Hi. We have an order from an integrator that fits out technology tours. They want a small working version of a six-wheeled sidewalk delivery robot for one customer's visitor centre, about twenty a year as the tour grows. A guide drives it by radio, always within sight, and visitors put a parcel in and take it out. It needs a lit, friendly face. The parcel is a square box, 250 x 250 x 100 mm, 3 kg at most. The lid has to open and close on command without hurting a finger, and stay locked on the move. If the battery dies, the guide must still be able to open it. Drinks get spilled, so a litre in the cargo bay mustn't reach the electrics.

The site is indoors and dry, with 1:12 ramps and door sills up to 10 mm. It should do at least 0.75 m/s, turn on the spot fully loaded, and stay put on a ramp when the power goes. It parks under a counter, so no more than 330 mm high with the lid shut, 520 mm wide and 600 mm long over everything. One person lifts it into a car: 9 kg at most, empty. We need 2 hours on a charge. Their chargers are for 11.1 V packs and have a 5.5 x 2.1 mm plug, so stay with those. Anyone nearby must be able to stop it with a hand or a shoe, even if the software has hung.

We're a small model-making and sheet-metal workshop. We can't tool up moulds for a run like this, and one person puts each robot together with hand tools.

## Design

## What the site asks of it

I expect 7.8 kg empty, so 10.8 kg with the parcel, or 106 N.

- **Ramp of 1:12:** 106 N × 0.083 = 8.8 N. On six 125 mm wheels that is 0.092 N m each.
- **Loaded turn on the spot:** this sets the motors (see below).
- **Shock:** the whole weight on one wheel, times 1.6, is about 170 N.
- **Height:** 330 mm is tight and 600 mm of length is not. So the controller stands upright in a nose ahead of the bay.

## Where the body sits, and how it steers

| Choice | Option | At the brief's limits | Result |
|---|---|---|---|
| Body | Above the wheels | 125 tyre + 10 gap + 208 body = 343 mm | Over 330 |
| | **Between the wheels** | 294 mm high, 458 mm over the tyres | Chosen |
| Steering | Corner wheels that swing | A spin needs 36°, so each tyre sweeps 120 mm. Within 520 mm the bay is 228 mm wide | The 250 mm box doesn't fit |
| | **Two sides at different speeds** | Bay 290 mm wide | Chosen, though the tyres scrub |
| Springing | Rocker arms | Keep all wheels loaded on a sill, but add pivots and need room beside the bay | Too much to build by hand |
| | **Rigid frame, foam-filled tyres** | The middle wheels lift, then meet the sill heavily loaded | Chosen, with a limit on sills |

The axles are 145 mm apart and the track is 400 mm. The tyres' inner faces clear the body by 11 mm.

## Six wheel drives

In a spin the four outer wheels slide sideways. With friction of 0.9, 4 × 0.9 × 17.7 N × 0.145 m = 9.2 N m. Six wheels at 0.2 m share that, so each needs 7.7 N, or 0.48 N m. Uneven loading may bring one wheel to about 0.65.

Each wheel gets a bought 12 V, 37 mm gearmotor of 70:1. It gives 0.5 N m continuously and 0.9 at the driver's 2 A limit. At 133 rpm the robot does 0.87 m/s.

The wheel can't hang on the gearhead's 6 mm shaft. The bracket must stay inboard of the tyre, so the lever is at least 29 mm. 170 N × 29 mm = 4.9 N m puts 232 MPa in the shaft and all the tilt on the gearhead's own bearings. Instead, an axle runs in two 6802 bearings, 29 mm apart in a carrier. The outer one sees 170 × 51.5 / 29 = 302 N. A side load of 136 N at the tread adds 136 × 62.5 / 29 = 293 N. That makes 595 N, and it bears 1,250 N. The axle's D-socket floats on the motor shaft by 0.06 mm, so only torque passes. A 12 mm hexagon drives a bought model-truck wheel.

## The lid

The lid weighs about 0.5 kg with its centre 0.17 m behind the hinge, so it asks 0.83 N m when shut. A 15 N gas spring, acting at 27 to 35 mm, gives about 0.5 N m. Without power the lid falls more gently, and at 70° the weight asks only 0.28 N m, so it stays up.

A servo moves the lid through a crank and link that double its torque at the shut end. A servo saver slips at 0.5 N m. That limits the drive to about 1 N m at the lid there: 3 N at the tail, but 48 N on a finger 21 mm from the hinge, and the lid's own weight adds up to 20 N. A saver of 1 N m would let 95 N through. The controller must still reverse on a rise in servo current, before the saver slips. Hoods cover the linkage inside the bay.

The servo doesn't hold the lid shut. Two sprung bolts reach 4 mm into pockets under the rim and stay out without power. A key under the nose draws both by cable when the robot is dead.

## A bay that holds a spill

The cargo floor is screwed down on a foam gasket, with the screws outside the gasket in blind bosses. A kerb stands 65 mm above the floor at the front, just below the hoods. Round a 250 mm box a litre stands 37 mm deep, and a ramp of 1:12 over 310 mm adds at most 26, which makes 63. A 15 mm kerb would hold 1.3 litres empty and level, but only about 0.4 litre nose-down on the ramp or round the box. The tub has a 2.5 mm skin and a 2 mm liner under a 15 mm rim; leads and lock pockets lie between them.

## Pieces, materials and processes

Without moulds, and at twenty a year, the shell is printed and the frame is cut and bent.

| Pieces | Material | Process, and what it asks |
|---|---|---|
| Tub, nose, cap, lid, face, stop housing | PA12 | Powder-printed, filled, painted; open backs let the powder out, brass inserts take most of the screws |
| Bulkhead, six motor covers | PA12 | Powder-printed, unpainted |
| Finger well | PA12 | Powder-printed, painted watertight |
| Chassis, three cross members, battery clamp | Aluminium 5052-H32 | Laser-cut and bent; one thickness each |
| Six motor brackets | Steel S235, 3 mm | Laser-cut, bent, tapped, zinc-plated |
| Six carriers; two hinge arms | Aluminium 6061-T6 | Milled; each carrier's pilot and bearing seat in one set-up |
| Six axles | Aluminium 7075-T6 | Turned, broached, milled; the socket ends in an undercut |
| Hinge pins; link | Stainless 420; brass | Turned; laser-cut and reamed |
| Diffusers | Opal acrylic | Turned |
| Cargo floor; gasket and battery foams | ABS; foam | Cut from sheet |
| Controller, two drivers, two lamp boards | FR4 | Etched and populated |

Wheels, motors, bearings, servo, gas spring, locks, battery, switches and range sensor are bought.

## Power, stopping and leads

The 11.1 V, 5 Ah pack lies low between the middle and rear axles. Six motors at 2 A and a 3 A controller feed make 15 A, which sets the fuse.

A 40 mm stop mushroom sits high on the tail, tilted up 45° for a palm or a shoe. A second sits low on the face, 140 mm above the ground, for a shoe in the robot's path. A boss behind it leads the blow into the nose's wall. Either button breaks the coil current of six relays, one for each motor. Each relay that drops out shorts its motor's winding and so brakes it, with no software involved.

Motor leads run inside the covers and rise through 16 mm grommets. Leads into the nose snap into a comb under the bulkhead. The lock cables cross 6 mm under the hinge axis, so they hardly move as the lid turns.

## Putting it together

1. Cross members, wheel drives, covers, driver boards and battery go on the chassis.
2. The tub, wired on the bench, is screwed down from below.
3. The bulkhead follows, with servo and controller, then the cargo floor.
4. The lid is hung, then its link and gas spring are connected.
5. Nose, face and cap go on. Before the cap, the lamps and the face's stop button are plugged in through its opening. The cap's screws are driven from below through 8 mm holes in the chassis, so none show.
6. The wheels go on, and the fuse last.

For service, the cargo floor lifts off the battery and drivers, and the nose comes off forwards to reach the controller, once the cap is off and the face's stop button is unplugged.

## Check against the brief

- **Parcel:** met. 290 x 290 mm is clear, and 118 mm high under the locks. 30 N spread over the box puts about 1 MPa in the floor's 3 mm ABS, which yields near 40, so it carries 3 kg.
- **Size:** met. 540 mm long with both stop buttons, 458 wide, 294 high.
- **Mass:** estimated at 7.8 kg against 9; to be weighed.
- **Speed:** met by calculation, 0.87 m/s at 11.1 V. Just before the controller cuts out at 9.6 V it is about 0.75, with nothing in hand, so a whole charge isn't covered: a faster gearhead or a higher cut-out has to be worked out.
- **Loaded spin:** met within the peak, for seconds at a time. The controller must cut a longer overload.
- **Ramp:** driving is met. Standing without power relies on gear friction alone, as shorted windings only slow a roll; to be tested. On 10° I expect it to creep. If it does so on 1:12, the motors need spring-applied brakes.
- **10 mm sills:** missed from a standstill; with a rolling start, to be tested. With nearly all the weight on the middle pair, 106 N × sin 33° asks 1.8 N m a wheel, over the 0.9 peak. Lifting 10.8 kg by 10 mm takes 1.1 J, and at 0.5 m/s it carries 1.35 J, of which a hard knock on the sill leaves 0.95; the motors must add the rest. The drivers must allow each middle motor at least 2 A × 1.8 / 0.9 = 4 A for the climb, and hold the other four back to spare the 15 A fuse. Whether the gearheads bear 1.8 N m has to be worked out first.
- **Two hours:** allows 2.5 A on average; a tour's draw has to be worked out, then tested.
- **Chargers:** met for chargers of up to 3 A, the limit of the pack's charge socket. The buyer must still tell us their current and polarity.
- **Lid:** locking is met by bolts that reach 4 mm in, and the dead-battery key by 8 mm of pull on their 6 mm stroke. Finger safety is to be tested. If the software hangs, only the saver limits the drive, to 48 N at the hinge, or 68 with the lid's weight; if that hurts, the gap there needs a guard. Where the linkage gears down least, by 1.35 with the lid partly open, the saver still leaves 0.68 N m for a lid that asks at most 0.83 - 0.5 = 0.33 on its gas spring.
- **Spill:** met by calculation at rest, also nose-down on 1:12 with a parcel in the bay: a litre then reaches 63 mm at most, and the kerb is 65 mm high. A surge on braking, or a splash through the hinge arms' slots, isn't covered: a higher kerb and a shield over the controller have to be worked out.
- **Stop:** met by circuit, to be tested on a ramp. A button on the tail alone would miss a shoe in the robot's path, so the face has one too, in the same circuit; its reach is to be tested.
- **Lit face:** met, with two ring lights.
- **Radio:** not shown. Only the circuit is designed; the firmware that steers, and stops on a lost link, has to follow.
- **Twenty a year, no moulds, hand tools:** met, but the bearings and the chassis's nuts need a hand press, and the inserts a soldering iron.

Weak spots: a sideways kick of about 170 N at the tread bends a motor bracket. So does the 170 N shock together with 136 N sideways, which the bearings bear: 21.7 N m puts 335 MPa in steel that yields at 235. The brackets must grow to 4 mm, which brings it to 188. 100 N on the tail of the fully open lid puts 480 N on each nylon stop, and may bend the hinge pins; both must be sized for it before release. The motors aren't sealed, so it must stay on dry floors.

The model that follows doesn't yet have the 4 mm brackets, or the higher current limit for sills: its drivers hold every motor to 2 A. Hand no robot over to the integrator until both are settled and built in, and until they, the 0.5 N m saver, the kerb and the face's stop button are all tested.

design.py (build123d, millimetres) builds the pieces and their assembly, and ends with product, the parts list, where each made piece names the folder of its shop programs. Its other words: bodies: what moves as one, the first standing still; joins: how the copies of a body hold; joints: a tree, each at 0 in the pose drawn; after: joints that move first; holds_by: the pair that keeps a setting, or hand, or load; flexible: thin and springy; stops: copies that meet at the end of a range; loops: pins that close a linkage; rolls: how it runs on the floor; cables: drawn only; order: each copy with the way it comes from, and how far; show: about six seconds of the product at work; along: threaded on before the wire is fixed; bends: pressed aside as the other moves; carries: the load of its use; yearly: how many are made in a year; spec: the ratings, loads, sizes and flows of such a product; drives: what moves each axis; tools: tool points with their payload. Part 1 of 3:

FILE: design.py
"""Six-wheeled delivery robot: a printed body on a sheet chassis, six gearmotors and a servo-driven lid that locks.
The nose points to -x and the robot's left is -y. The origin is on the floor under the middle axle."""

import collections
import functools
import math

from build123d import *


# ---------------------------------------------------------------- body
FRONT, TAIL, HALF_W = -207, 255, 160
NOSE_R, TAIL_R = 54, 46  # upright corners
SKIRT_Z, CREASE_Z, SEAM_Z, RIM_Z, TOP_Z = 86, 111, 267, 270, 294
TUCK, END_TUCK = 10, 5  # the skirt leans in by this much at the sides and at the ends
ROLL, FALL = 20, 19  # the top's rolled edge, and how far the top falls toward the face
CAP_X, JOINT_X = -96, -73  # the bridge lies between these
RIM_W, RIM_R_OUT, RIM_R_IN = 15, 4, 3
CREASE_R, BLEND_R = 12, 3  # the skirt's crease; the lid's edges, and the rim's blend into the bridge
SEAM = 0.6
WALL, SHELL, THIN = 3, 2.5, 2  # walls; the tub's outer skin; liners and ribs
PLAY, FIT = 0.3, 0.5  # beside a printed face, and between two printed pieces
LEAD = 0.4  # lead-in chamfers
LEDGE_Z, LEDGE_W, FLOOR_T = 136, 18, 3  # the cargo floor lies on a ledge
KERB_X, KERB_Z = JOINT_X + SHELL, 204  # a kerb closes the bay's front, so that it holds a litre round the parcel, even nose-down on a ramp
GASKET_IN, GASKET_W, GASKET_T, GASKET_GROOVE = 11, 5, 4, 2.8  # inside the floor's screws, squeezed by 30%
FLOOR_EDGE, FLOOR_BOSS_D, FLOOR_BOSS_L = 7, 9, 8  # the screws' distance from the walls, and their blind bosses
FLOOR_X, FLOOR_Y, FLOOR_CORNER = (KERB_X + FLOOR_EDGE, TAIL - RIM_W - FLOOR_EDGE), HALF_W - RIM_W - FLOOR_EDGE, 7
FLOOR_SPANS = 5  # along each edge: the screws stand close, so that the thin floor stays down on the gasket between them
FLOOR_SCREWS = [*[(x, FLOOR_Y * (2 * k / FLOOR_SPANS - 1)) for x in FLOOR_X for k in range(1, FLOOR_SPANS)],
                *[(FLOOR_X[0] + (FLOOR_X[1] - FLOOR_X[0]) * k / FLOOR_SPANS, s * FLOOR_Y) for k in range(FLOOR_SPANS) for s in (-1, 1)],
                *[(FLOOR_X[1] - FLOOR_CORNER, s * (FLOOR_Y - FLOOR_CORNER)) for s in (-1, 1)]]
FINGER_X, FINGER_D, WELL_D, WELL_DEPTH, WELL_FLANGE_D = 190, 25, 35, 12, 52  # a hole to lift the floor by, closed below by a wider well
POST_D = 12
TUB_POSTS = [(x, s * 124) for x in (-50, 205) for s in (-1, 1)]
NOSE_POSTS = [(-184, s * 70) for s in (-1, 1)]
PILLAR_L, PILLAR_Y, PEG_D, PEG_Z = 8, 151.5, 4, 198  # the tub's front pillars
TUB_SCREWS = [(s * PILLAR_Y, z) for z in (142, 254) for s in (-1, 1)]  # y, z
PEG_SLOT, SCREW_SLOT = 1, 0.6  # the bulkhead's right holes are this much longer than wide, for the prints' scatter across the body
CAP_X_SCREWS, CAP_Y_SCREWS, CAP_SEAT = (-178, -108), 125, 9  # upright screws; the rear pair also holds the nose on the bulkhead's ears
CAP_SCREWS = [(x, s * CAP_Y_SCREWS) for x in CAP_X_SCREWS for s in (-1, 1)]
EAR_T, DRIVER_HOLE_D = 4, 8  # a straight driver reaches these screws through the chassis
BULKHEAD_X, BULKHEAD_Z = JOINT_X - WALL, 130  # its front face and its lower edge
BOX_HALF, BOX_DEPTH, BOX_Z = 144, 22, (208, 230)  # a tube across the bulkhead takes the lid's torque, and end ribs lead it to the screws
SHELF_DEPTH, SHELF_Z = 14, 265  # a rib from hinge to hinge
COMB_HALF, COMB_Z = 66, 109  # a comb under the bulkhead holds the leads that run into the nose
PANEL_X, PANEL_Z, PANEL_W, PANEL_H = TAIL - 11, 114, 124, 28  # a recess in the tail keeps its fittings from knocks
SWITCH_Y, FUSE_Y, JACK_Y = 0, 45, -45
SWITCH_D, FUSE_D, JACK_D = 19, 16, 8  # panel threads, all of pitch 1
SWITCH_L, FUSE_L, JACK_L = 32, 42, 13  # behind the panel's face
TAG_Y, TAG_L, POLE_Z = 4, 6, 3.5  # their tags; the main switch has the battery's pole below its middle and the stop loop's above
NECK_D, NECK_FLATS = 16, 14  # stop button and key release are twisted, so their threaded necks have flats
STOP_OUT, STOP_Z, STOP_TILT = 20, 224, 45  # the stop button's seat, high on the tail and tilted up to the hand
STOP_L, MUSHROOM_D, MUSHROOM_Z, STOP_STROKE = 24, 40, (12, 22), 4  # behind its seat, and its head
HOUSING_W, HOUSING_BELOW, HOUSING_R = 50, 15, 5  # its wedge, whose edge lies so far below the seat
HOUSING_SCREWS = [(s * 17.5, STOP_Z - 34) for s in (-1, 1)]  # y, z
HOUSING_BOSS_D, HOUSING_PILOT, HEAD_BORE = 10, 1.5, 6.5  # its two bosses reach into the tail as pilots
STOP_WAY_D, STOP_WAY_Z = 14, STOP_Z - 21  # its leads pass the skin here and drop between the walls

# ---------------------------------------------------------------- face
FACE_W, FACE_H, FACE_T, FACE_R, FACE_EDGE_R, FACE_Z = 210, 144, 9, 24, 3, 186
EYE_D, EYE_RING_D, EYE_Y, EYE_Z = 54, 40, 52, 184
FACE_SKIN = 2.5
FACE_SCREWS = [(s * 92, FACE_Z + t * 58) for t in (-1, 1) for s in (-1, 1)]  # y, z
NOSE_STOP_Z, NOSE_STOP_BOSS_D, NOSE_STOP_WAY_D = 140, 36, 26  # a second stop button; its boss bears on the nose's wall round the way for its nut
DIFFUSER_D, DIFFUSER_BORE, DIFFUSER_L, DIFFUSER_FRONT = 58, 51, 10, 3  # the skirt behind the skin, and what lies before it
DIFFUSER_RECESS = 0.8
LAMP_D, LAMP_SCREW_R, LAMP_WINDOW_D = 76, 33.5, 82
LAMP_HOLES = [(LAMP_SCREW_R * math.sin(math.radians(a)), LAMP_SCREW_R * math.cos(math.radians(a))) for a in (0, 120, 240)]
LAMP_BOSS = DIFFUSER_L + FIT
LAMP_X = FRONT - FACE_T + FACE_SKIN + LAMP_BOSS  # the boards' lit side

# ---------------------------------------------------------------- lid and its drive
LID_OPEN, LID_MOST, LID_GAP = 22, 70, 1
LID_WALL, LID_FLANGE, LID_RIB = 2.5, 4, 14
SEAL_IN, SEAL_W, SEAL_FOOT, SEAL_GROOVE = 5, 6, 0.8, 1.6  # a lip seal's foot and its groove
SEAL_LIP, SEAL_PROUD = 0.4, 2  # 1 N a metre lays the lip flat: 0.2 N m, which the lid's own weight gives
BARREL_R, BARREL_END = 8, 35  # the bridge's rear edge is round about the hinge, down to this angle
HINGE_X, HINGE_Z = JOINT_X - BARREL_R, TOP_Z - BARREL_R
ARM_Y, ARM_T, EYE_R, PIN_D, LUG_T = 60, 8, 4.5, 3, 5
PIN_GRIP = ARM_T + 2 * PLAY + 2 * LUG_T
PIN_HEAD_D, PIN_HEAD_T, PIN_TIP, CLIP_D, CLIP_T = 5, 1.5, 2, 2.3, 0.6  # groove for DIN 6799
FOOT_Z, FOOT_H, FOOT_END, FOOT_SCREWS = RIM_Z - HINGE_Z, 7, 58, (28, 50)  # from the hinge
NECK_LEAN, THROAT_R, LEVER_BOSS = 20, 4.5, 6
LEVER, LEVER_ANGLE, CRANK, LINK = 35, -125, 24, 41  # geared down 2:1 when shut, with 6 degrees in hand to set that end
LINK_W, LINK_T, SHOULDER_D, SHOULDER_L = 10, 3, 4, 4
HOOD_W, HOOD_STOP = 8, 6  # the room that link and gas spring swing into; its back wall is the lid's open stop
STRUT_X, STRUT_Z, STRUT_BRACKET = -187, 252, 14  # the gas spring's fixed eye; it bears 0.5 to 0.6 N m of the lid's 0.3 to 0.85
STRUT_D, STRUT_ROD_D, STRUT_L, STRUT_STROKE, STRUT_NECK = 8, 3, 132, 50, 8  # a 3/8 gas spring, from eye to eye when fully out
SERVO_X, SERVO_Z = HINGE_X - 39, HINGE_Z - 32  # its shaft
SERVO_L, SERVO_W, SERVO_H, SERVO_END = 40, 20, 38, 10  # standard servo case; the shaft stands 10 from one end
SERVO_TAB, SERVO_TAB_T, SERVO_TAB_L = 10, 2.5, 54.5  # the tabs lie 10 under the case's top
SERVO_HOLES = [(s * 5, SERVO_END - SERVO_L / 2 + t * 24) for t in (-1, 1) for s in (-1, 1)]  # standard 48 x 10, from the shaft
SPLINE_D, SPLINE_TEETH, SPLINE_L = 5.9, 25, 4  # standard 25T spline
HORN_D, HORN_T, HORN_SEAT = 18, 12, 7  # a servo saver, and the depth of its screw's head
HORN_Y = ARM_Y + ARM_T / 2  # horn and hinge arm end in one plane, on the left
SERVO_Y = HORN_Y - HORN_T - 1
CRADLE_Y, CRADLE_T = SERVO_Y - SERVO_TAB - SERVO_TAB_T, 8
REED_L, REED_H, REED_T, REED_X, REED_Z = 23, 14, 6, 150, 259  # sunk in the bay's right wall
REED_Y = HALF_W - RIM_W + REED_T
MAGNET_D, MAGNET_T, MAGNET_AT = 6, 3, (REED_X + 9, 143)  # over the reed's end: it closes when the locks are 2 to 5 above their place
LOCK_X, LOCK_Y = 195, 137  # the nose of a solenoid lock under each side of the lid
LOCK_W, LOCK_L, LOCK_H, LOCK_FLANGE_W, LOCK_FLANGE_T = 14, 28, 13, 28, 1
LOCK_HOLES = [(s * 10.5, -7) for s in (-1, 1)]
BOLT_W, BOLT_H, BOLT_DROP, BOLT_OUT, BOLT_STROKE = 8, 5, 4.5, 12, 6  # it reaches 4 into a pocket under the rim, and draws back 2 clear of the wall
BOLT_ROOM = 1.5  # over and under the bolt in its pocket, for the lid's twist, warp and hinge play
LOCK_LEAD_X = LOCK_X + 4  # the lead leaves a lock's back beside the release cable, which pulls in line with the bolt
LOCK_LANE, LOCK_RUN, HINGE_RUN = 11, 288, 280  # y of these four cables; their height in the lid's ribs, at the neutral axis, and in its front wall
WINDOW_W, WINDOW_H = 14, 6  # closed windows pass them and their plugs, and leave the ribs' edges whole: 20 MPa under 250 N on the lid
NOTCH_W = 11.5  # their way over the bulkhead is narrower than a finger

# ---------------------------------------------------------------- wheels
TYRE_D, TYRE_W, TREAD, BLOCKS = 125, 58, 3, 20
AXLE_Z, AXLES = TYRE_D / 2, {"front": -145, "middle": 0, "rear": 145}
SIDES = {"left": -1, "right": 1}
RIM_Y, RIM_L, LIP_D, LIP_T = 224, 48, 61, 2  # the rim's outer face, its width and its lips
BEAD_D, BEAD_W = 56, 5  # 2.2 inch bead seat
STEP_D, STEP_Z, DISH_D, DISH_EDGE, DISH_SAG, HUB_D, HUB_Z = 54, 3, 49, 4, 1.5, 16, 18  # depths from the outer face
HUB_BORE, HUB_H = 12.5, 3  # a ring round the screw's washer
WASHER_D, WASHER_T = 12, 1  # captive on the wheel screw
SPOKES, SPOKE_W, SPOKE_PAD, WINDOW_R = 6, 6.5, 2, 1  # each spoke ends in a pad on the step
BACK_D, BACK_Z = 53, 27
HEX, HEX_L, HEX_R = 12, 5, 1.6  # 12 mm model-car wheel hexagon
RIM_BORE = 4.2  # such a wheel's M4 hole; the screw's washer clamps the rim's web on the hexagon's end

# ---------------------------------------------------------------- wheel drives (z runs outward from the gearhead's face, y up)
MOTOR_Y = 137
GEAR_D, GEAR_L, GEAR_OFFSET, CAN_D, CAN_L, ENCODER_L = 37, 24, 7, 34.5, 31, 14  # standard 37 mm gearmotor
BOSS_D, BOSS_L, SHAFT_D, SHAFT_L, SHAFT_FLAT = 12, 6, 6, 22, 2.5  # its pilot and D-shaft
GEAR_PCD = 31  # four of its six M3 holes are used
GEAR_HOLES = [(GEAR_PCD / 2 * math.cos(math.radians(a)), GEAR_OFFSET + GEAR_PCD / 2 * math.sin(math.radians(a))) for a in (0, 60, 120, 180)]
BRACKET_W, BRACKET_T, BRACKET_DROP, BRACKET_FOOT, BRACKET_R = 50, 3, 15, 34, 18  # for 170 N on one wheel
BRACKET_SCREWS = [(s * 13, z) for z in (-11, -28) for s in (-1, 1)]  # x, z
CARRIER_D, CARRIER_BORE, CARRIER_L, FLANGE_D, FLANGE_T = 28, 21.5, 44, 43, 3
BEARING_BORE, BEARING_D, BEARING_W, INNER_RING_D = 15, 24, 5, 17.9  # 6802
BEARING_Z = (9, 38)  # two take the wheel's load and tilt: 595 N at most on one, which bears 1250
JOURNAL_D, END_FLOAT = BEARING_BORE + 0.005, 0.1  # k5 on the axle; the outer rings slide into an H7 seat, between its shoulder and a circlip
CIRCLIP_D, CIRCLIP_BORE, CIRCLIP_T, CIRCLIP_GROOVE = 25.2, 20, 1.2, 1.3  # JV 24 in a DIN 472 groove: its lugs point outward, so it touches the outer ring only
CIRCLIP_Z = BEARING_Z[1] + BEARING_W + END_FLOAT
AXLE_START, COLLAR_D, HEAD_D, HEAD_LEAD, WHEEL_THREAD_L = 7, 17, 14, 2, 9
AXLE_L = RIM_Y - BACK_Z + HEX_L - MOTOR_Y - AXLE_START
SOCKET_MOUTH, SOCKET_Z, SOCKET_PLAY = 6.5, (6, 16), 0.06  # its D-socket floats on the shaft, so the gearhead gives torque and bears no load
SOCKET_RELIEF, SOCKET_CHIPS = 2, 16  # the broach runs out into an undercut, and the pilot beyond holds four times its chips
POD_L, POD_GAP, POD_EAR_X, POD_EAR_Y, POD_EAR_T = 96, 0.5, 34, 100, 3  # length and ears

# ---------------------------------------------------------------- chassis
PLATE, SHEET, BEND_R = 2, 1.5, 2
CHASSIS_Z, CHASSIS_END, RELIEF = 94, 10, 3  # its height, its ends' distance from the body's, and its bend reliefs
CHASSIS_HALF, SILL_H, SILL_FRONT, SILL_TAIL = 144, 15, -150, 205  # its upturned sills
DECK_Z = CHASSIS_Z + PLATE
BEAM_L, BEAM_W, BEAM_H = 266, 50, 13  # a channel over each axle
GROMMET_Y, GROMMET_D, GROMMET_BORE = 56, 16, 5  # its hole passes a motor's plugs, and it is slit to go round their leads
RANGER_X, RANGER_L, RANGER_W, RANGER_H, RANGER_EAR = -184, 22, 24, 20, 3  # a range sensor looks ahead from under the nose
RANGER_HOLES = [(0, s * 17) for s in (-1, 1)]
RELEASE_AT, RELEASE_L, RELEASE_TURN = (RANGER_X, 36), 32, 90  # beside it a key draws both bolts by cables when the robot is dead
KEY_PLUG_D, KEY_PLUG_L, FERRULE_Y = 10, 14, 2.5
BAY_X = (AXLES["middle"] + AXLES["rear"]) / 2  # battery and drivers lie between these axles
BATTERY_W, BATTERY_L, BATTERY_H = 46, 140, 26
PAD_T, PAD_SQUEEZE = 6, 2  # squeezed by a third, and by half under a pack that is 1 thicker
BATTERY_PLUG_Y, BATTERY_PLUG_Z, CHARGE_LEAD_Y = 45, 116, -45
CLAMP_W, CLAMP_FOOT, CLAMP_TAB_W, CLAMP_TAB_H, CLAMP_GAP = 44, 17, 30, 14, 2
CUSHION_L, CUSHION_H, CUSHION_T = 24, 9, 3  # in that gap
CLAMP_SCREWS = [(s * 38, t * 14) for s in (-1, 1) for t in (-1, 1)]
M3_CLEAR, CLINCH_D, TAPPING_PILOT = 3.4, 4.2, 2.3
M3_WIDE, M4_WIDE = 3.8, 5.3  # clearance holes that meet printed pieces
INSERT_D, INSERT_L = {3: 4, 4: 5.6}, {3: 5, 4: 8}  # heat-set inserts by thread: their holes, and their lengths

# ---------------------------------------------------------------- boards; sockets by reference: kind, x, y
BOARD_T, BOARD_HOLE, BOARD_R = 1.6, 3.5, 3
DRIVER_SIZE, DRIVER_Y, STANDOFF_D, STANDOFF_L = (84, 50), 103, 5.4, 8
DRIVER_HOLES = [(s * 38, t * 21) for s in (-1, 1) for t in (-1, 1)]
DRIVER_SOCKETS = {"J1": ("XT30", 27, -12), "J2": ("XT30", -27, -12), "J3": ("XH5", 0, -20), "J4": ("VH2", -22, 19), "J5": ("VH2", 0, 19), "J6": ("VH2", 22, 19)}
CONTROLLER_SIZE, CONTROLLER_Z, CONTROLLER_BOSS = (110, 70), 171, 7
CONTROLLER_HOLES = [(s * 50, t * 30) for s in (-1, 1) for t in (-1, 1)]
CONTROLLER_SOCKETS = {"J1": ("XT30", -7, -28), "J2": ("XH5", 38, -28), "J3": ("XH5", -38, -28), "J4": ("XH4", 22, -28), "J5": ("XH4", -23, -28),
                      "J6": ("XH3", 21, 28), "J7": ("XH2", 7, -28), "J8": ("XH2", 38, 28), "J9": ("XH2", -38, 28),
                      "J10": ("XH4", -3.5, 28), "J11": ("XH4", -18.5, 28), "J12": ("XH4", -32, -17), "J13": ("XH2", 9.5, 28), "J14": ("XH2", 14, -17)}
Connector = collections.namedtuple("Connector", "length width height mated pitch row leg")  # row: its pins stand so far off its middle
XH_POLES = (2, 3, 4, 5)
CONNECTORS = {"XT30": Connector(10.2, 5.2, 9, 16, 5, 0, 1.8), "VH2": Connector(7.9, 8.5, 9, 16.5, 3.96, 0.55, 1.7),  # AMASS XT30, JST VH and XH
              **{f"XH{n}": Connector(2.4 + 2.5 * n, 5.75, 7, 9.8, 2.5, 0.55, 0.95) for n in XH_POLES}}
XT60_L, XT60_W, XT60_IN, XT60_OUT, XT60_PITCH = 15.6, 8, 7, 9, 7.2  # AMASS XT60
PLUG_GRIP = 0.06  # a plug is this much tight in its socket

# ---------------------------------------------------------------- harness
POWER_D, MOTOR_D, SIGNAL_D, SENSOR_D, THIN_D = 2.6, 2, 3, 2.2, 1.3  # cores of 1.3 and 0.5 mm2, sheathed leads, cores of 0.14 mm2
CHARGE_D = 1.6  # cores of 0.35 mm2
BOWDEN_D, BOWDEN_R = 2, 15  # the release cables and their tightest bend
LAMP_SLACK = 65
LOOP_X = (185, -15)  # the stop loop's cores run along the right wall between these, outside the floor's bosses
LOW_RUN, MOTOR_RUN, HIGH_RUN, LOOP_RUN, PLUG_RUN = 113.5, 118, 125, 128, 129.5  # heights over the cross members and under the cargo floor
LANES = {"J1": (POWER_D, LOW_RUN), "J2": (SIGNAL_D, LOW_RUN), "J3": (SIGNAL_D, LOW_RUN), "J4": (SENSOR_D, MOTOR_RUN), "J5": (SENSOR_D, MOTOR_RUN), "J7": (SIGNAL_D, HIGH_RUN),
         "J14": (CONNECTORS["XH2"].pitch + THIN_D, LOOP_RUN)}
COMB = [*[(d, -CONTROLLER_SOCKETS[j][1] + pole * CONNECTORS["XT30"].pitch / 2, z) for j, (d, z) in LANES.items() for pole in ((-1, 1) if j == "J1" else (0,))],
        *[(MOTOR_D, s * GROMMET_Y, MOTOR_RUN + k * MOTOR_D) for s in SIDES.values() for k in (0, 1)]]  # d, y, z of each lead

STANDING = (Align.CENTER, Align.CENTER, Align.MIN)
HANGING = (Align.CENTER, Align.CENTER, Align.MAX)


# ================================================================ planes and features
def level(z):
    return Plane.XY.offset(z)


def underside(z):
    return Plane((0, 0, z), x_dir=(1, 0, 0), z_dir=(0, 0, -1))


def facing_tail(x):
    return Plane.YZ.offset(x)


def facing_front(x):
    return Plane((x, 0, 0), x_dir=(0, -1, 0), z_dir=(-1, 0, 0))


def facing_left(y):
    """Upright, y to the left of the middle."""
    return Plane.XZ.offset(y)


def facing_right(y):
    return Plane((0, y, 0), x_dir=(-1, 0, 0), z_dir=(0, 1, 0))


def polar(r, angle, centre=(0, 0)):
    return centre[0] + r * math.cos(math.radians(angle)), centre[1] + r * math.sin(math.radians(angle))


def on(plane, points):
    """Places at these points of a plane."""
    return [plane.location * Pos(*p) for p in points]


class Span(BasePartObject):
    """A block between two values of x, of y and of z."""

    def __init__(self, xs, ys, zs, mode=Mode.ADD):
        low, high = zip(*map(sorted, (xs, ys, zs)))
        super().__init__(Solid.make_box(*(b - a for a, b in zip(low, high)), Plane(low)), mode=mode)


class Bore(BasePartObject):
    """A hole down from the work plane, with a lead-in."""

    def __init__(self, d, depth, lead=LEAD, mode=Mode.SUBTRACT):
        outline = Wire.make_polygon([(0, 0, 0), (d / 2 + lead, 0, 0), (d / 2, 0, -lead), (d / 2, 0, -depth), (0, 0, -depth)])
        super().__init__(Solid.revolve(Face(outline), 360, Axis.Z), mode=mode)


class InsertHole(Bore):
    """The hole for a heat-set insert of this thread."""

    def __init__(self, thread):
        super().__init__(INSERT_D[thread], INSERT_L[thread] + 1)


class LeadClip(BaseSketchObject):
    """A keyhole that a lead of this diameter snaps into from below."""

    def __init__(self, d, reach, mode=Mode.ADD):
        with BuildSketch() as keyhole:
            Circle(d / 2 + 0.1)
            Rectangle(0.8 * d, reach, align=(Align.CENTER, Align.MAX))
        super().__init__(keyhole.sketch, mode=mode)


class DoubleD(BaseSketchObject):
    """A threaded neck with two flats, or with this play, its hole."""

    def __init__(self, play=0, mode=Mode.ADD):
        with BuildSketch() as neck:
            Circle((NECK_D + play) / 2)
            Rectangle(NECK_FLATS + play, 2 * NECK_D, mode=Mode.INTERSECT)
        super().__init__(neck.sketch, mode=mode)


def section(points):
    """Half a turned piece's section, from (radius, z) points."""
    with BuildSketch(Plane.XZ) as half:
        Polygon(*points, align=None)
    return half.sketch


# ================================================================ the skin
def plan(inset, z, end_inset=None, shrink=None):
    """The body seen from above, drawn in by inset."""
    end_inset, shrink = inset if end_inset is None else end_inset, inset if shrink is None else shrink
    with BuildSketch(level(z)) as outline:
        with Locations(((FRONT + TAIL) / 2, 0)):
            Rectangle(TAIL - FRONT - 2 * end_inset, 2 * (HALF_W - inset))
        corners = outline.vertices().group_by(Axis.X)
        fillet(corners[0], NOSE_R - shrink)
        fillet(outline.vertices().group_by(Axis.X)[-1], TAIL_R - shrink)
    return outline.sketch


@functools.cache
def skin(inset=0):
    """The whole shut body as one solid, or the room inside a wall of this thickness."""
    top = TOP_Z - inset
    fall_r = ((CAP_X - FRONT) ** 2 + FALL**2) / (2 * FALL)
    with BuildPart() as body:
        extrude(plan(inset, SKIRT_Z), top - SKIRT_Z)
        with BuildSketch(Plane.XZ):  # the top falls toward the face
            with Locations((CAP_X, top)):
                Rectangle(CAP_X - FRONT, 2 * FALL, align=(Align.MAX, Align.MAX))
            with Locations((CAP_X, TOP_Z - fall_r)):
                Circle(fall_r - inset, mode=Mode.SUBTRACT)
        extrude(amount=HALF_W, both=True, mode=Mode.SUBTRACT)
        crown = body.edges().filter_by(lambda e: e.bounding_box().min.Z > top - 2 * FALL and abs(e.center().X - CAP_X) > 1)
        fillet(crown, ROLL - inset)
        skirt = extrude(plan(-TUCK, SKIRT_Z), CREASE_Z - SKIRT_Z, mode=Mode.PRIVATE)
        tucked = loft([plan(inset + TUCK, SKIRT_Z, inset + END_TUCK), plan(inset, CREASE_Z, inset + END_TUCK - TUCK)], mode=Mode.PRIVATE)
        add(skirt - tucked, mode=Mode.SUBTRACT)
        crease = body.edges().filter_by(lambda e: SKIRT_Z + 1 < e.bounding_box().min.Z and e.bounding_box().max.Z < CREASE_Z + 1)
        fillet(crease, CREASE_R - inset)
    return body.part


def slice_of(inset, xs, zs):
    """The part of the skin between two values of x and of z."""
    with BuildPart() as part:
        add(skin(inset))
        Span(xs, (-2 * HALF_W, 2 * HALF_W), zs, mode=Mode.INTERSECT)
    return part.part


BEFORE, BEHIND, BELOW, ABOVE, ACROSS = FRONT - 20, TAIL + 20, 0, TOP_Z + 20, (-HALF_W - 20, HALF_W + 20)


# ================================================================ shell
def bay(inset, z, corner=3):
    """The bay's floor seen from above, drawn in by inset."""
    with BuildSketch(level(z)) as outline:
        add(plan(RIM_W + inset, 0))
        with Locations((KERB_X + inset, 0)):
            Rectangle(TAIL - FRONT, 3 * HALF_W, align=(Align.MAX, Align.CENTER), mode=Mode.SUBTRACT)
        fillet(outline.vertices().group_by(Axis.X)[0], corner)
    return outline.sketch


def gasket_strip(z, spare):
    """The gasket's run round the hatch."""
    return bay(GASKET_IN - spare, z, WALL + GASKET_W + spare) - bay(GASKET_IN + GASKET_W + spare, z, WALL - spare)


def make_tub():
    """The cargo tub: an outer wall, a liner and a rim that joins them, open below for the powder."""
    under, liner = LEDGE_Z - WALL, HALF_W - RIM_W
    with BuildPart() as tub:
        add(slice_of(0, (JOINT_X, BEHIND), (BELOW, RIM_Z)))
        fillet(tub.edges().group_by(Axis.Z)[-1].filter_by(lambda e: e.center().X > JOINT_X + 1), RIM_R_OUT)
        extrude(plan(RIM_W, LEDGE_Z), RIM_Z, mode=Mode.SUBTRACT)
        inner = lambda e: e.center().X > JOINT_X + 1 and abs(e.bounding_box().max.X - TAIL + RIM_W) < 0.1 or abs(abs(e.center().Y) - liner) < 0.1
        fillet(tub.edges().group_by(Axis.Z)[-1].filter_by(inner), RIM_R_IN)
        with BuildSketch(*[facing_left(s * (liner + (RIM_W + RIM_R_IN - RIM_R_OUT) / 2)) for s in SIDES.values()]):  # the rim blends into the bridge
            with Locations((JOINT_X, RIM_Z)):
                Rectangle(BLEND_R + PLAY, BLEND_R / 2, align=(Align.MIN, Align.MIN))
                with Locations((BLEND_R + PLAY, BLEND_R)):
                    Circle(BLEND_R, mode=Mode.SUBTRACT)
        extrude(amount=(RIM_W - RIM_R_IN - RIM_R_OUT) / 2, both=True)
        add(slice_of(SHELL, (BEFORE, BEHIND), (BELOW, under)), mode=Mode.SUBTRACT)
        gap = slice_of(SHELL, (JOINT_X + PILLAR_L, BEHIND), (under, RIM_Z - RIM_R_OUT)) - extrude(plan(RIM_W - THIN, under), RIM_Z, mode=Mode.PRIVATE)
        add(gap, mode=Mode.SUBTRACT)
        Span((JOINT_X, KERB_X), (-liner, liner), (LEDGE_Z, KERB_Z))
        extrude(bay(GASKET_IN - THIN, under), WALL - GASKET_GROOVE - THIN)  # the ledge is thicker under the gasket
        extrude(bay(LEDGE_W, LEDGE_Z, 1), -2 * WALL, mode=Mode.SUBTRACT)  # the hatch
        with Locations(*on(level(DECK_Z), TUB_POSTS)):  # posts stand on the chassis and carry the cargo floor
            Cylinder(POST_D / 2, LEDGE_Z - DECK_Z, align=STANDING)
        for x, y in TUB_POSTS:  # webs tie the posts and the liner to the outer wall
            Span((x - WALL / 2, x + WALL / 2), (y, math.copysign(HALF_W - 1, y)), (CREASE_Z + 1, LEDGE_Z))
        with Locations(*on(level(LEDGE_Z), FLOOR_SCREWS)):
            Cylinder(FLOOR_BOSS_D / 2, FLOOR_BOSS_L, align=HANGING)
            InsertHole(3)
        extrude(gasket_strip(LEDGE_Z, FIT), -GASKET_GROOVE, mode=Mode.SUBTRACT)
        for s in SIDES.values():  # a web between the walls, and a block with the pocket that a bolt shoots into
            walls, sill, roof = (s * (liner + 1), s * (HALF_W - THIN)), RIM_Z - BOLT_DROP - BOLT_H - BOLT_ROOM, RIM_Z - BOLT_DROP + BOLT_ROOM
            Span((BAY_X - THIN / 2, BAY_X + THIN / 2), walls, (under, RIM_Z - WALL))
            Span((LOCK_X - BOLT_W - 1, LOCK_X + BOLT_W + 1), walls, (sill - WALL, RIM_Z - WALL))
            Span((LOCK_X - BOLT_W / 2 - THIN, LOCK_X + BOLT_W / 2 + THIN), (s * liner, s * (LOCK_Y + BOLT_OUT + THIN)), (sill, roof), mode=Mode.SUBTRACT)
        low, high = REED_Z - REED_H / 2 - FIT, REED_Z + REED_H / 2 + FIT  # the reed switch's pocket; its lead drops between the walls
        Span((REED_X - REED_L / 2, REED_X + REED_L / 2 + WALL), (liner + 1, HALF_W - 1), (low - WALL, RIM_Z - WALL))
        Span((REED_X - REED_L / 2 - 6, REED_X + REED_L / 2 + FIT), (liner, REED_Y), (low, high), mode=Mode.SUBTRACT)
        with Locations(*on(underside(DECK_Z), TUB_POSTS)):
            InsertHole(4)
        with Locations(*on(facing_front(JOINT_X), TUB_SCREWS)):
            InsertHole(3)
        with Locations(*on(facing_front(JOINT_X), [(s * PILLAR_Y, PEG_Z) for s in SIDES.values()])):  # pegs locate the bulkhead
            Cylinder(PEG_D / 2, WALL - PLAY, align=STANDING)
        chamfer(tub.edges().group_by(Axis.X)[0], LEAD)
        for x, depth, wall, mode in ((PANEL_X - SHELL, TAIL - PANEL_X + 1, SHELL, Mode.ADD), (PANEL_X, TAIL - PANEL_X, 0, Mode.SUBTRACT)):  # the recess
            with BuildSketch(facing_tail(x)):
                with Locations((0, PANEL_Z)):
                    SlotOverall(PANEL_W + 2 * wall, PANEL_H + 2 * wall)
            extrude(amount=depth, mode=mode)
        for y, d in ((SWITCH_Y, SWITCH_D), (FUSE_Y, FUSE_D), (JACK_Y, JACK_D)):
            with Locations(*on(facing_tail(PANEL_X), [(y, PANEL_Z)])):
                Bore(d + FIT, SHELL)
        with Locations(*on(facing_tail(TAIL), HOUSING_SCREWS)):  # bosses for the stop's housing tie the skin to the liner
            Cylinder(HOUSING_BOSS_D / 2 + THIN, RIM_W - 1, align=HANGING)
            Bore(HOUSING_BOSS_D + FIT, HOUSING_PILOT)
            with Locations((0, 0, -HOUSING_PILOT)):
                InsertHole(3)
        with Locations(*on(facing_tail(TAIL), [(0, STOP_WAY_Z)])):
            Bore(STOP_WAY_D, SHELL)
    return tub.part


STOP_SEAT = Plane((TAIL + STOP_OUT, 0, STOP_Z), x_dir=(0, 1, 0), z_dir=Vector(0, 0, 1).rotate(Axis.Y, STOP_TILT))


def make_stop_housing():
    """A hollow wedge on the tail that holds the stop button where a palm or a shoe finds it."""
    slope = math.tan(math.radians(STOP_TILT))
    edge_x, edge_z = TAIL + STOP_OUT + HOUSING_BELOW / slope, STOP_Z - HOUSING_BELOW
    half = (edge_x - TAIL - WALL) * slope
    with BuildPart() as housing:
        with BuildSketch(Plane.XZ) as side:
            Polygon((TAIL, edge_z - half), (TAIL + WALL, edge_z - half), (edge_x, edge_z), (TAIL + WALL, edge_z + half), (TAIL, edge_z + half), align=None)
            fillet(side.vertices().filter_by_position(Axis.X, TAIL + 1, edge_x + 1), HOUSING_R + 1)
        extrude(amount=HOUSING_W / 2, both=True)
        fillet(housing.edges().filter_by(lambda e: abs(e.center().Y) > 1 and e.center().X > TAIL + 0.1), HOUSING_R)
        outside = housing.part
        offset(amount=-WALL, openings=housing.faces().sort_by(Axis.X)[0])
        with BuildPart():
            with Locations(*on(facing_tail(TAIL), HOUSING_SCREWS)):
                Cylinder(HOUSING_BOSS_D / 2, edge_x - TAIL, align=STANDING)
            add(outside, mode=Mode.INTERSECT)
            with Locations(*on(facing_tail(TAIL), HOUSING_SCREWS)):
                Cylinder(HOUSING_BOSS_D / 2, HOUSING_PILOT, align=HANGING)
            chamfer(edges().group_by(Axis.X)[0], LEAD)
        with Locations(*on(facing_tail(TAIL - HOUSING_PILOT + WALL), HOUSING_SCREWS)):
            Cylinder(HEAD_BORE / 2, edge_x - TAIL, align=STANDING, mode=Mode.SUBTRACT)
            Bore(M3_WIDE, WALL)
        with BuildSketch(STOP_SEAT):
            DoubleD(FIT)
        extrude(amount=-WALL, mode=Mode.SUBTRACT)
    return housing.part


LUG_Z = BOX_Z[1]  # the nose's lugs lie on the bulkhead's ears, and the cap's posts stand on the lugs


def make_nose():
    """The nose with the bridge over the hinge: open at the back, below and under the cap."""
    with BuildPart() as nose:
        add(slice_of(0, (BEFORE, JOINT_X), (BELOW, ABOVE)))
        Span((BEFORE, CAP_X), ACROSS, (SEAM_Z, ABOVE), mode=Mode.SUBTRACT)
        with BuildSketch(Plane.XZ):  # the lid rolls round this edge
            with Locations((HINGE_X, HINGE_Z)):
                Rectangle(2 * BARREL_R, 2 * BARREL_R, align=(Align.MIN, Align.MIN))
                Circle(BARREL_R, mode=Mode.SUBTRACT)
        extrude(amount=HALF_W, both=True, mode=Mode.SUBTRACT)
        with BuildPart(mode=Mode.SUBTRACT):  # the room inside, less the cap's seat and the bridge's rib and lip
            add(slice_of(WALL, (BEFORE, BEHIND), (BELOW, ABOVE)))
            Span((BEFORE, CAP_X + WALL), ACROSS, (SEAM_Z - WALL, SEAM_Z), mode=Mode.SUBTRACT)
            Span((CAP_X, CAP_X + THIN), ACROSS, (TOP_Z - 2 * WALL, TOP_Z), mode=Mode.SUBTRACT)
            with BuildSketch(Plane.XZ):
                hinge = (HINGE_X, HINGE_Z)
                Polygon(hinge, polar(2 * BARREL_R, BARREL_END, hinge), polar(2 * BARREL_R, 90, hinge), align=None)
                with Locations(hinge):
                    Circle(BARREL_R - WALL, mode=Mode.SUBTRACT)
            extrude(amount=HALF_W, both=True, mode=Mode.SUBTRACT)
        extrude(plan(CAP_SEAT, SEAM_Z - WALL), WALL, mode=Mode.SUBTRACT)
        with BuildPart():  # a lug with a gusset for each of the cap's posts
            for x, y in CAP_SCREWS:
                s = math.copysign(1, y)
                Span((x - POST_D / 2, x + POST_D / 2), (y - s * POST_D / 2, s * HALF_W), (LUG_Z, LUG_Z + WALL))
                with BuildSketch(facing_tail(x)):
                    Polygon((y + s * POST_D / 2, LUG_Z + WALL), (s * HALF_W, LUG_Z + WALL), (s * HALF_W, LUG_Z + 2 * POST_D), align=None)
                extrude(amount=THIN / 2, both=True)
            extrude(plan(1, LUG_Z), SEAM_Z - LUG_Z, mode=Mode.INTERSECT)
            with Locations(*on(underside(LUG_Z), CAP_SCREWS)):
                Bore(M3_WIDE, WALL)
        for x, y in NOSE_POSTS:
            with Locations((x, y, DECK_Z)):
                Cylinder(POST_D / 2, 2 * POST_D, align=STANDING)
            Span((FRONT + 1, x), (y - WALL, y + WALL), (DECK_Z + WALL * 2, DECK_Z + 2 * POST_D))
        with Locations(*on(underside(DECK_Z), NOSE_POSTS)):
            InsertHole(4)
        with Locations(*on(facing_front(FRONT), [(s * EYE_Y, EYE_Z) for s in SIDES.values()])):
            Bore(LAMP_WINDOW_D, WALL)
        with Locations(*on(facing_front(FRONT), [(0, NOSE_STOP_Z)])):
            Bore(NOSE_STOP_WAY_D, WALL)
        with Locations(*on(facing_front(FRONT), FACE_SCREWS)):
            Bore(M3_WIDE, WALL)
    return nose.part


def make_nose_cap():
    """The cap sits on the nose by a lip; four posts reach down to screws from below."""
    rear = CAP_X - SEAM
    with BuildPart() as cap:
        add(slice_of(0, (BEFORE, rear), (SEAM_Z + SEAM, ABOVE)))
        add(slice_of(LID_WALL, (BEFORE, rear - THIN), (SEAM_Z + WALL, ABOVE)), mode=Mode.SUBTRACT)
        with BuildPart():  # seat and lip
            extrude(plan(CAP_SEAT - 2 * THIN, SEAM_Z), 2 * SEAM)
            extrude(plan(CAP_SEAT + FIT, SEAM_Z), -2 * WALL)
            Span((rear, BEHIND), ACROSS, (BELOW, ABOVE), mode=Mode.SUBTRACT)
            chamfer(edges().group_by(Axis.Z)[0], 2 * LEAD)
        extrude(plan(CAP_SEAT + FIT + THIN, SEAM_Z + WALL), -4 * WALL, mode=Mode.SUBTRACT)
        add(slice_of(2 * WALL, (rear - THIN, CAP_X), (SEAM_Z + WALL, ABOVE)), mode=Mode.SUBTRACT)
        with BuildPart():
            with Locations(*on(level(LUG_Z + WALL), CAP_SCREWS)):
                Cylinder(POST_D / 2 - 1, TOP_Z - LUG_Z, align=STANDING)
            add(skin(1), mode=Mode.INTERSECT)
        with Locations(*on(underside(LUG_Z + WALL), CAP_SCREWS)):
            InsertHole(3)
    return cap.part


SLOT_HALF, SLOT_Z = ARM_T / 2 + PLAY, HINGE_Z - LEVER - LEVER_BOSS - 2  # the way for a hinge arm
BOX_X, STOP_PIN = BULKHEAD_X - BOX_DEPTH, polar(LEVER, LEVER_ANGLE + LID_MOST, (HINGE_X, HINGE_Z))


def fork(s):
    """A fork for one hinge arm, and behind it a hood that keeps fingers from the linkage; both stand on the bulkhead's tube."""
    eye_x, back, roof = HINGE_X - EYE_R, STOP_PIN[0] + LINK_W / 2 + HOOD_STOP, STOP_PIN[1] + LINK_W / 2 + LUG_T
    inside, outside = ARM_Y - SLOT_HALF - WALL, HORN_Y + HOOD_W + LUG_T
    full, short = [(BOX_X, BOX_Z[1]), (JOINT_X, BOX_Z[1])], [(eye_x, HINGE_Z - 8), (JOINT_X, HINGE_Z - 22)]  # link or gas spring passes under the outer cheek
    with BuildPart() as part:
        for t, foot in ((-1, full), (1, short)):
            with BuildSketch(facing_left(-s * (ARM_Y + t * (SLOT_HALF + LUG_T / 2)))):
                with Locations((HINGE_X, HINGE_Z)):
                    Circle(EYE_R)
                Polygon((eye_x, HINGE_Z), *foot, (JOINT_X, HINGE_Z), align=None)
            extrude(amount=LUG_T / 2, both=True)
        Span((HINGE_X - THIN, JOINT_X), (s * (HORN_Y + HOOD_W), s * outside), (BOX_Z[1], HINGE_Z - 6))  # a rib beside it
        Span((HINGE_X - THIN, JOINT_X), (s * (ARM_Y + SLOT_HALF), s * outside), (HINGE_Z - 12, HINGE_Z - 6))
        with BuildSketch(facing_left(-s * (inside + outside) / 2)) as hood:
            Polygon((JOINT_X, BOX_Z[0]), (back, SLOT_Z), (back, roof), (JOINT_X, roof), align=None)
            fillet(hood.vertices().group_by(Axis.X)[-1], WALL)
        extrude(amount=(outside - inside) / 2, both=True)
    return part.part


def stop_window():
    """The room for the link's end or the gas spring's eye; its round corner seats them when the lid is fully open."""
    r = LINK_W / 2 + PLAY
    x, z = polar(-PLAY, LEVER_ANGLE + LID_MOST + 90, STOP_PIN)
    with BuildSketch() as window:
        Polygon((BULKHEAD_X, SLOT_Z), (x + r, SLOT_Z), (x + r, z + r), (BULKHEAD_X, z + r), align=None)
        fillet(window.vertices().group_by(Axis.X)[-1], r)
    return window.sketch


def cradle():
    """The servo's cradle. It is open toward the front, so the servo slides in with its lead; webs take its tilt."""
    front, middle = SERVO_X - SERVO_W / 2, SERVO_Z + SERVO_END - SERVO_L / 2
    bottom, inboard = middle - SERVO_TAB_L / 2 - WALL - FIT, CRADLE_T - CRADLE_Y
    with BuildPart() as part:
        with BuildSketch(facing_left(CRADLE_Y)):
            with Locations((front, middle)):
                RectangleRounded(JOINT_X - front, 2 * (middle - bottom), 1.5, align=(Align.MIN, Align.CENTER))
                Rectangle(SERVO_W + FIT, SERVO_L + 2 * FIT, align=(Align.MIN, Align.CENTER), mode=Mode.SUBTRACT)
        extrude(amount=-CRADLE_T)
        for z, corners in ((SHELF_Z, [(front, inboard), (BULKHEAD_X, inboard), (BULKHEAD_X, 0), (BULKHEAD_X - SHELF_DEPTH, 0)]),
                           (bottom, [(front + THIN, -CRADLE_Y), (BOX_X, -HORN_Y), (BOX_X, -CRADLE_Y)])):
            with BuildSketch(level(z)):
                Polygon(*corners, align=None)
            extrude(amount=WALL)
        with Locations(*on(facing_left(CRADLE_Y), [(SERVO_X + x, SERVO_Z + z) for x, z in SERVO_HOLES])):
            Bore(TAPPING_PILOT, CRADLE_T)
    return part.part


def strut_bracket():
    """An angle that reaches forward from the right fork to the gas spring's fixed eye."""
    web, low = ARM_Y - SLOT_HALF, STRUT_Z - STRUT_BRACKET
    with BuildPart() as part:
        with BuildSketch(facing_left(-web)):
            Polygon((STRUT_X, low), (BOX_X, BOX_Z[1] - WALL), (BULKHEAD_X, BOX_Z[1]), (BULKHEAD_X, SHELF_Z), (STRUT_X, STRUT_Z + POST_D / 2), align=None)
        extrude(amount=WALL)
        Span((STRUT_X, BULKHEAD_X), (web - WALL, HORN_Y + LINK_T), (low, low + WALL))
        with Locations(*on(facing_right(HORN_Y), [(-STRUT_X, STRUT_Z)])):
            Cylinder(POST_D / 2, HORN_Y - web + WALL, align=HANGING)
            InsertHole(3)
    return part.part


def make_bulkhead():
    """The wall between nose and bay. It carries the hinges, the servo, the gas spring and the controller."""
    low, high = TUB_SCREWS[0][1] - 6, TUB_SCREWS[-1][1] + 6
    with BuildPart() as bulkhead:
        add(slice_of(WALL + FIT, (BULKHEAD_X, JOINT_X), (BULKHEAD_Z, HINGE_Z + 2)))
        chamfer(bulkhead.faces().sort_by(Axis.X)[0].edges(), LEAD)
        Span((BOX_X, BULKHEAD_X), (-BOX_HALF, BOX_HALF), BOX_Z)
        Span((BULKHEAD_X - SHELF_DEPTH, BULKHEAD_X), (SLOT_HALF - ARM_Y, ARM_Y - SLOT_HALF), (SHELF_Z, SHELF_Z + WALL))
        Span((JOINT_X, KERB_X + FIT), (RIM_W + FIT - HALF_W, HALF_W - RIM_W - FIT), (KERB_Z + FIT, KERB_Z + WALL))  # a drip lip over the tub's kerb
        add([cradle(), strut_bracket()])
        for s in SIDES.values():
            add(fork(s))
            with BuildSketch(facing_left(s * (BOX_HALF + WALL / 2))):  # an end rib
                Polygon((BULKHEAD_X, low), (BULKHEAD_X, high), (BULKHEAD_X - WALL, high), (BOX_X, BOX_Z[1]), (BOX_X, BOX_Z[0]), (BULKHEAD_X - WALL, low), align=None)
                with Locations((BULKHEAD_X - BOX_DEPTH / 2, sum(BOX_Z) / 2)):  # for the powder
                    Circle(4, mode=Mode.SUBTRACT)
            extrude(amount=WALL / 2, both=True)
            Span((CAP_X_SCREWS[1] - POST_D / 2, BOX_X), (s * CAP_Y_SCREWS - POST_D / 2, s * CAP_Y_SCREWS + POST_D / 2), (LUG_Z - EAR_T, LUG_Z))  # an ear for the nose
            with Locations(*on(underside(LUG_Z - EAR_T), [(CAP_X_SCREWS[1], -s * CAP_Y_SCREWS)])):
                Bore(M3_WIDE, EAR_T)
            Span((BOX_X, BEHIND), (s * ARM_Y - SLOT_HALF, s * ARM_Y + SLOT_HALF), (SLOT_Z, ABOVE), mode=Mode.SUBTRACT)
            extrude(facing_left(-s * HORN_Y) * stop_window(), HOOD_W, dir=(0, s, 0), mode=Mode.SUBTRACT)
            with Locations(*on(facing_left(PIN_GRIP / 2 - s * ARM_Y), [(HINGE_X, HINGE_Z)])):
                Hole((PIN_D + PLAY) / 2, PIN_GRIP)
        Span((BOX_X + THIN, BULKHEAD_X), (-BOX_HALF, BOX_HALF), (BOX_Z[0] + THIN, BOX_Z[1] - THIN), mode=Mode.SUBTRACT)
        Span((BULKHEAD_X, JOINT_X), (LOCK_LANE - NOTCH_W / 2, LOCK_LANE + NOTCH_W / 2), (RIM_Z + THIN, ABOVE), mode=Mode.SUBTRACT)  # a notch for the locks' cables
        with BuildSketch(facing_tail(BULKHEAD_X)):  # each lead snaps into the comb from below
            with Locations((0, COMB_Z)):
                Rectangle(2 * COMB_HALF, BULKHEAD_Z + 1 - COMB_Z, align=(Align.CENTER, Align.MIN))
            for d, y, z in COMB:
                with Locations((y, z)):
                    LeadClip(d, z - COMB_Z, mode=Mode.SUBTRACT)
        extrude(amount=WALL)
        with Locations(*on(facing_front(BULKHEAD_X), [(x, CONTROLLER_Z + y) for x, y in CONTROLLER_HOLES])):
            Cylinder(4, CONTROLLER_BOSS, align=STANDING)
            with Locations((0, 0, CONTROLLER_BOSS)):
                InsertHole(3)
        with Locations(*on(facing_tail(JOINT_X), TUB_SCREWS)):
            Bore(M3_WIDE, WALL)
        with BuildSketch(facing_tail(JOINT_X)):  # a hole for one peg, and slots for the other and for the screws on its side
            with Locations((-PILLAR_Y, PEG_Z)):
                Circle((PEG_D + FIT) / 2)
            with Locations((PILLAR_Y, PEG_Z)):
                SlotCenterToCenter(PEG_SLOT, PEG_D + FIT)
            with Locations(*[(y, z) for y, z in TUB_SCREWS if y > 0]):
                SlotCenterToCenter(SCREW_SLOT, M3_WIDE)
        extrude(amount=-WALL, mode=Mode.SUBTRACT)
    return bulkhead.part


def seal_strip(z, spare):
    """The seal's run round the lid's sides and tail. It keeps out dust and rattle; the hinge side stays open, as the robot is for dry floors."""
    with BuildSketch(level(z)) as strip:
        add(plan(SEAL_IN - spare, 0))
        add(plan(SEAL_IN + SEAL_W + spare, 0), mode=Mode.SUBTRACT)
        with Locations((JOINT_X + PILLAR_L - spare, 0)):
            Rectangle(TAIL - FRONT, 3 * HALF_W, align=(Align.MAX, Align.CENTER), mode=Mode.SUBTRACT)
    return strip.sketch


LOCK_SCREWS = [(LOCK_X + x, s * (LOCK_Y + y)) for x, y in LOCK_HOLES for s in SIDES.values()]

def make_lid():
    """The lid, as it lies when shut."""
    edge, ceiling = JOINT_X + LID_GAP, TOP_Z - LID_WALL
    with BuildPart() as lid:
        add(slice_of(0, (edge, BEHIND), (RIM_Z, ABOVE)))
        fillet(lid.edges().filter_by(lambda e: abs(e.bounding_box().max.Z - RIM_Z) < 0.1 or abs(e.bounding_box().max.X - edge) < 0.1), BLEND_R)
        with BuildPart(mode=Mode.SUBTRACT):  # hollow, with a flange, ribs, hinge pads and bosses for the magnet and the locks
            add(slice_of(LID_WALL, (edge + LID_WALL, BEHIND), (RIM_Z + LID_FLANGE + 1, ABOVE)))
            extrude(plan(RIM_W, RIM_Z), LID_FLANGE + 1)
            Span((BEFORE, edge + LID_WALL), ACROSS, (BELOW, ABOVE), mode=Mode.SUBTRACT)
            for s in SIDES.values():
                with BuildSketch(facing_left(s * ARM_Y)):  # deepest at the hinge arm
                    Polygon((HINGE_X + FOOT_END, RIM_Z), (TAIL, ceiling - LID_RIB), (TAIL, TOP_Z), (HINGE_X + FOOT_END, TOP_Z), align=None)
                extrude(amount=WALL / 2, both=True, mode=Mode.SUBTRACT)
                Span((edge, HINGE_X + FOOT_END), (s * ARM_Y - ARM_T / 2 - 1, s * ARM_Y + ARM_T / 2 + 1), (RIM_Z, TOP_Z), mode=Mode.SUBTRACT)
            for x in (edge + (TAIL - edge) * k / 3 for k in (1, 2)):
                Span((x - THIN / 2, x + THIN / 2), ACROSS, (ceiling - LID_RIB, TOP_Z), mode=Mode.SUBTRACT)
            with Locations((*MAGNET_AT, RIM_Z)):
                Cylinder(MAGNET_D / 2 + WALL, LID_FLANGE + 1, align=STANDING, mode=Mode.SUBTRACT)
            for x, y in LOCK_SCREWS:
                Span((x - THIN / 2, x + THIN / 2), (math.copysign(LOCK_Y - LOCK_L, y), math.copysign(HALF_W, y)), (RIM_Z, TOP_Z), mode=Mode.SUBTRACT)
                with Locations((x, y, RIM_Z)):
                    Cylinder(3.5, TOP_Z - RIM_Z, align=STANDING, mode=Mode.SUBTRACT)
        extrude(seal_strip(RIM_Z, PLAY), SEAL_GROOVE, mode=Mode.SUBTRACT)
        with Locations(*on(underside(RIM_Z), [(HINGE_X + x, s * ARM_Y) for x in FOOT_SCREWS for s in SIDES.values()])):
            InsertHole(3)
        with Locations(Pos(*MAGNET_AT) * underside(RIM_Z).location):
            Bore(MAGNET_D + FIT, MAGNET_T)
        with Locations(*on(underside(RIM_Z), LOCK_SCREWS)):
            Bore(TAPPING_PILOT, 10)
        for plane, at, reach in ((facing_tail(edge), (LOCK_LANE, HINGE_RUN), LID_WALL), (facing_tail(edge + 2 * LID_WALL), (LOCK_LANE, LOCK_RUN), LOCK_X - edge),
                                 (facing_left(-ARM_Y - WALL), ((LOCK_X + LOCK_LEAD_X) / 2, LOCK_RUN), 2 * (ARM_Y + WALL))):  # windows for the locks' cables
            with BuildSketch(plane):
                with Locations(at):
                    RectangleRounded(WINDOW_W, WINDOW_H, THIN)
            extrude(amount=reach, mode=Mode.SUBTRACT)
    return lid.part


def make_lid_seal():
    """A length of lip profile; z = 0 is the lid's underside. The lip lies so flat that it slides on the rim, and it still touches when the lid lifts against its bolts."""
    start, y, tail, root = JOINT_X + PILLAR_L, HALF_W - SEAL_IN, TAIL - SEAL_IN, SEAL_GROOVE - SEAL_FOOT
    heel = SEAL_LIP * SEAL_W / (root + SEAL_PROUD - SEAL_LIP)
    with BuildPart() as seal:
        with BuildLine():
            FilletPolyline((start, -y), (tail, -y), (tail, y), (start, y), radius=TAIL_R - SEAL_IN)
        with BuildSketch(facing_tail(start)):
            with Locations((-y, 0)):
                Polygon((0, root), (SEAL_W, -SEAL_PROUD), (SEAL_W, SEAL_LIP - SEAL_PROUD), (heel, root), (SEAL_W, root), (SEAL_W, SEAL_GROOVE), (0, SEAL_GROOVE), align=None)
        sweep()
    return seal.part


def make_cargo_floor():
    with BuildPart() as floor:
        with BuildSketch():
            add(bay(1, 0))
            with Locations(*FLOOR_SCREWS):
                Circle(M3_WIDE / 2, mode=Mode.SUBTRACT)
            with Locations((FINGER_X, 0)):
                Circle(FINGER_D / 2, mode=Mode.SUBTRACT)
        extrude(amount=FLOOR_T)
    return floor.part


def make_floor_gasket():
    with BuildPart() as gasket:
        extrude(gasket_strip(0, 0), GASKET_T)
    return gasket.part


def make_finger_well():
    """A cup that is glued under the floor's hole: a fingertip hooks the floor, and nothing runs through."""
    r = WELL_D / 2
    with BuildPart() as well:
        revolve(section([(0, -WELL_DEPTH), (0, -WELL_DEPTH - THIN), (r + THIN, -WELL_DEPTH - THIN), (r + THIN, -THIN), (WELL_FLANGE_D / 2, -THIN), (WELL_FLANGE_D / 2, 0),
                         (r, 0), (r, -WELL_DEPTH)]), Axis.Z)
    return well.part


# ================================================================ face
def make_face_panel():
    """The black face; z runs forward from the nose's wall."""
    eyes, back = [(s * EYE_Y, EYE_Z - FACE_Z) for s in SIDES.values()], FACE_T - FACE_SKIN
    screws = [(y, z - FACE_Z) for y, z in FACE_SCREWS]
    with BuildPart() as face:
        with BuildSketch():
            RectangleRounded(FACE_W, FACE_H, FACE_R)
        extrude(amount=FACE_T)
        fillet(face.edges().group_by(Axis.Z)[-1], FACE_EDGE_R)
        with BuildSketch():  # hollow behind, with collars and bosses
            RectangleRounded(FACE_W - 2 * FACE_SKIN, FACE_H - 2 * FACE_SKIN, FACE_R - FACE_SKIN)
            with Locations(*screws):
                Circle(5, mode=Mode.SUBTRACT)
            with Locations((0, NOSE_STOP_Z - FACE_Z)):
                Circle(NOSE_STOP_BOSS_D / 2, mode=Mode.SUBTRACT)
        extrude(amount=back, mode=Mode.SUBTRACT)
        with BuildSketch(level(back)):  # the collars enter the nose's windows and locate the face
            with Locations(*eyes):
                Circle(LAMP_WINDOW_D / 2 - FIT)
                Circle(LAMP_WINDOW_D / 2 - FIT - THIN, mode=Mode.SUBTRACT)
        extrude(amount=-back - WALL)
        chamfer(face.edges().group_by(Axis.Z)[0], LEAD)
        with Locations(*[(ex + x, ey + y, back) for ex, ey in eyes for x, y in LAMP_HOLES]):
            Cylinder(3.5, LAMP_BOSS, align=HANGING)
            with Locations(underside(-LAMP_BOSS)):
                Bore(TAPPING_PILOT, LAMP_BOSS - LEAD)
        with Locations(*on(underside(back), [(x, -y) for x, y in eyes])):
            Bore(EYE_D + FIT, FACE_SKIN)
        with Locations(Pos(0, NOSE_STOP_Z - FACE_Z) * underside(0).location):  # the stop button's nut lies in its boss
            Bore(NOSE_STOP_WAY_D, WALL)
        with BuildSketch():
            with Locations((0, NOSE_STOP_Z - FACE_Z)):
                DoubleD(FIT)
        extrude(amount=FACE_T, mode=Mode.SUBTRACT)
        with Locations(*[Pos(x, y) * underside(0).location for x, y in screws]):
            InsertHole(3)
    return face.part


DIFFUSER_PROFILE = [(0, DIFFUSER_FRONT - DIFFUSER_RECESS), (EYE_RING_D / 2 - DIFFUSER_RECESS, DIFFUSER_FRONT - DIFFUSER_RECESS), (EYE_RING_D / 2, DIFFUSER_FRONT),
                    (EYE_D / 2 - LEAD, DIFFUSER_FRONT), (EYE_D / 2, DIFFUSER_FRONT - LEAD), (EYE_D / 2, 0), (DIFFUSER_D / 2, 0), (DIFFUSER_D / 2, -DIFFUSER_L),
                    (DIFFUSER_BORE / 2, -DIFFUSER_L), (DIFFUSER_BORE / 2, -1), (0, -1)]


def make_diffuser():
    """An opal cup with a raised ring; its shoulder is glued behind the face."""
    with BuildPart() as diffuser:
        revolve(section(DIFFUSER_PROFILE), Axis.Z)
    return diffuser.part


# ================================================================ lid hinge and linkage
def arm_outline():
    """The gooseneck: an eye on the hinge, a lever for the link and a foot under the lid."""
    lever = polar(LEVER, LEVER_ANGLE)
    front = LEVER_ANGLE - 90 - math.degrees(math.asin((LEVER_BOSS - EYE_R) / LEVER))
    neck = polar(EYE_R, -NECK_LEAN)
    throat = (neck[0] + (FOOT_Z - neck[1]) * math.tan(math.radians(NECK_LEAN)), FOOT_Z)
    heel, belly = (FOOT_SCREWS[0] - 8, FOOT_Z - FOOT_H), polar(LEVER_BOSS, -74, lever)
    with BuildSketch() as outline:
        with BuildLine():
            ThreePointArc(neck, (0, EYE_R), polar(EYE_R, front))
            Line(polar(EYE_R, front), polar(LEVER_BOSS, front, lever))
            ThreePointArc(polar(LEVER_BOSS, front, lever), polar(LEVER_BOSS, LEVER_ANGLE, lever), belly)
            Polyline(belly, heel, (FOOT_END, FOOT_Z - FOOT_H), (FOOT_END, FOOT_Z), throat, neck)
        make_face()
        for corner, radius in ((throat, THROAT_R), (heel, 8), ((FOOT_END, FOOT_Z - FOOT_H), 2), ((FOOT_END, FOOT_Z), 1)):
            fillet(outline.vertices().sort_by_distance((*corner, 0))[0], radius)
    return outline.sketch
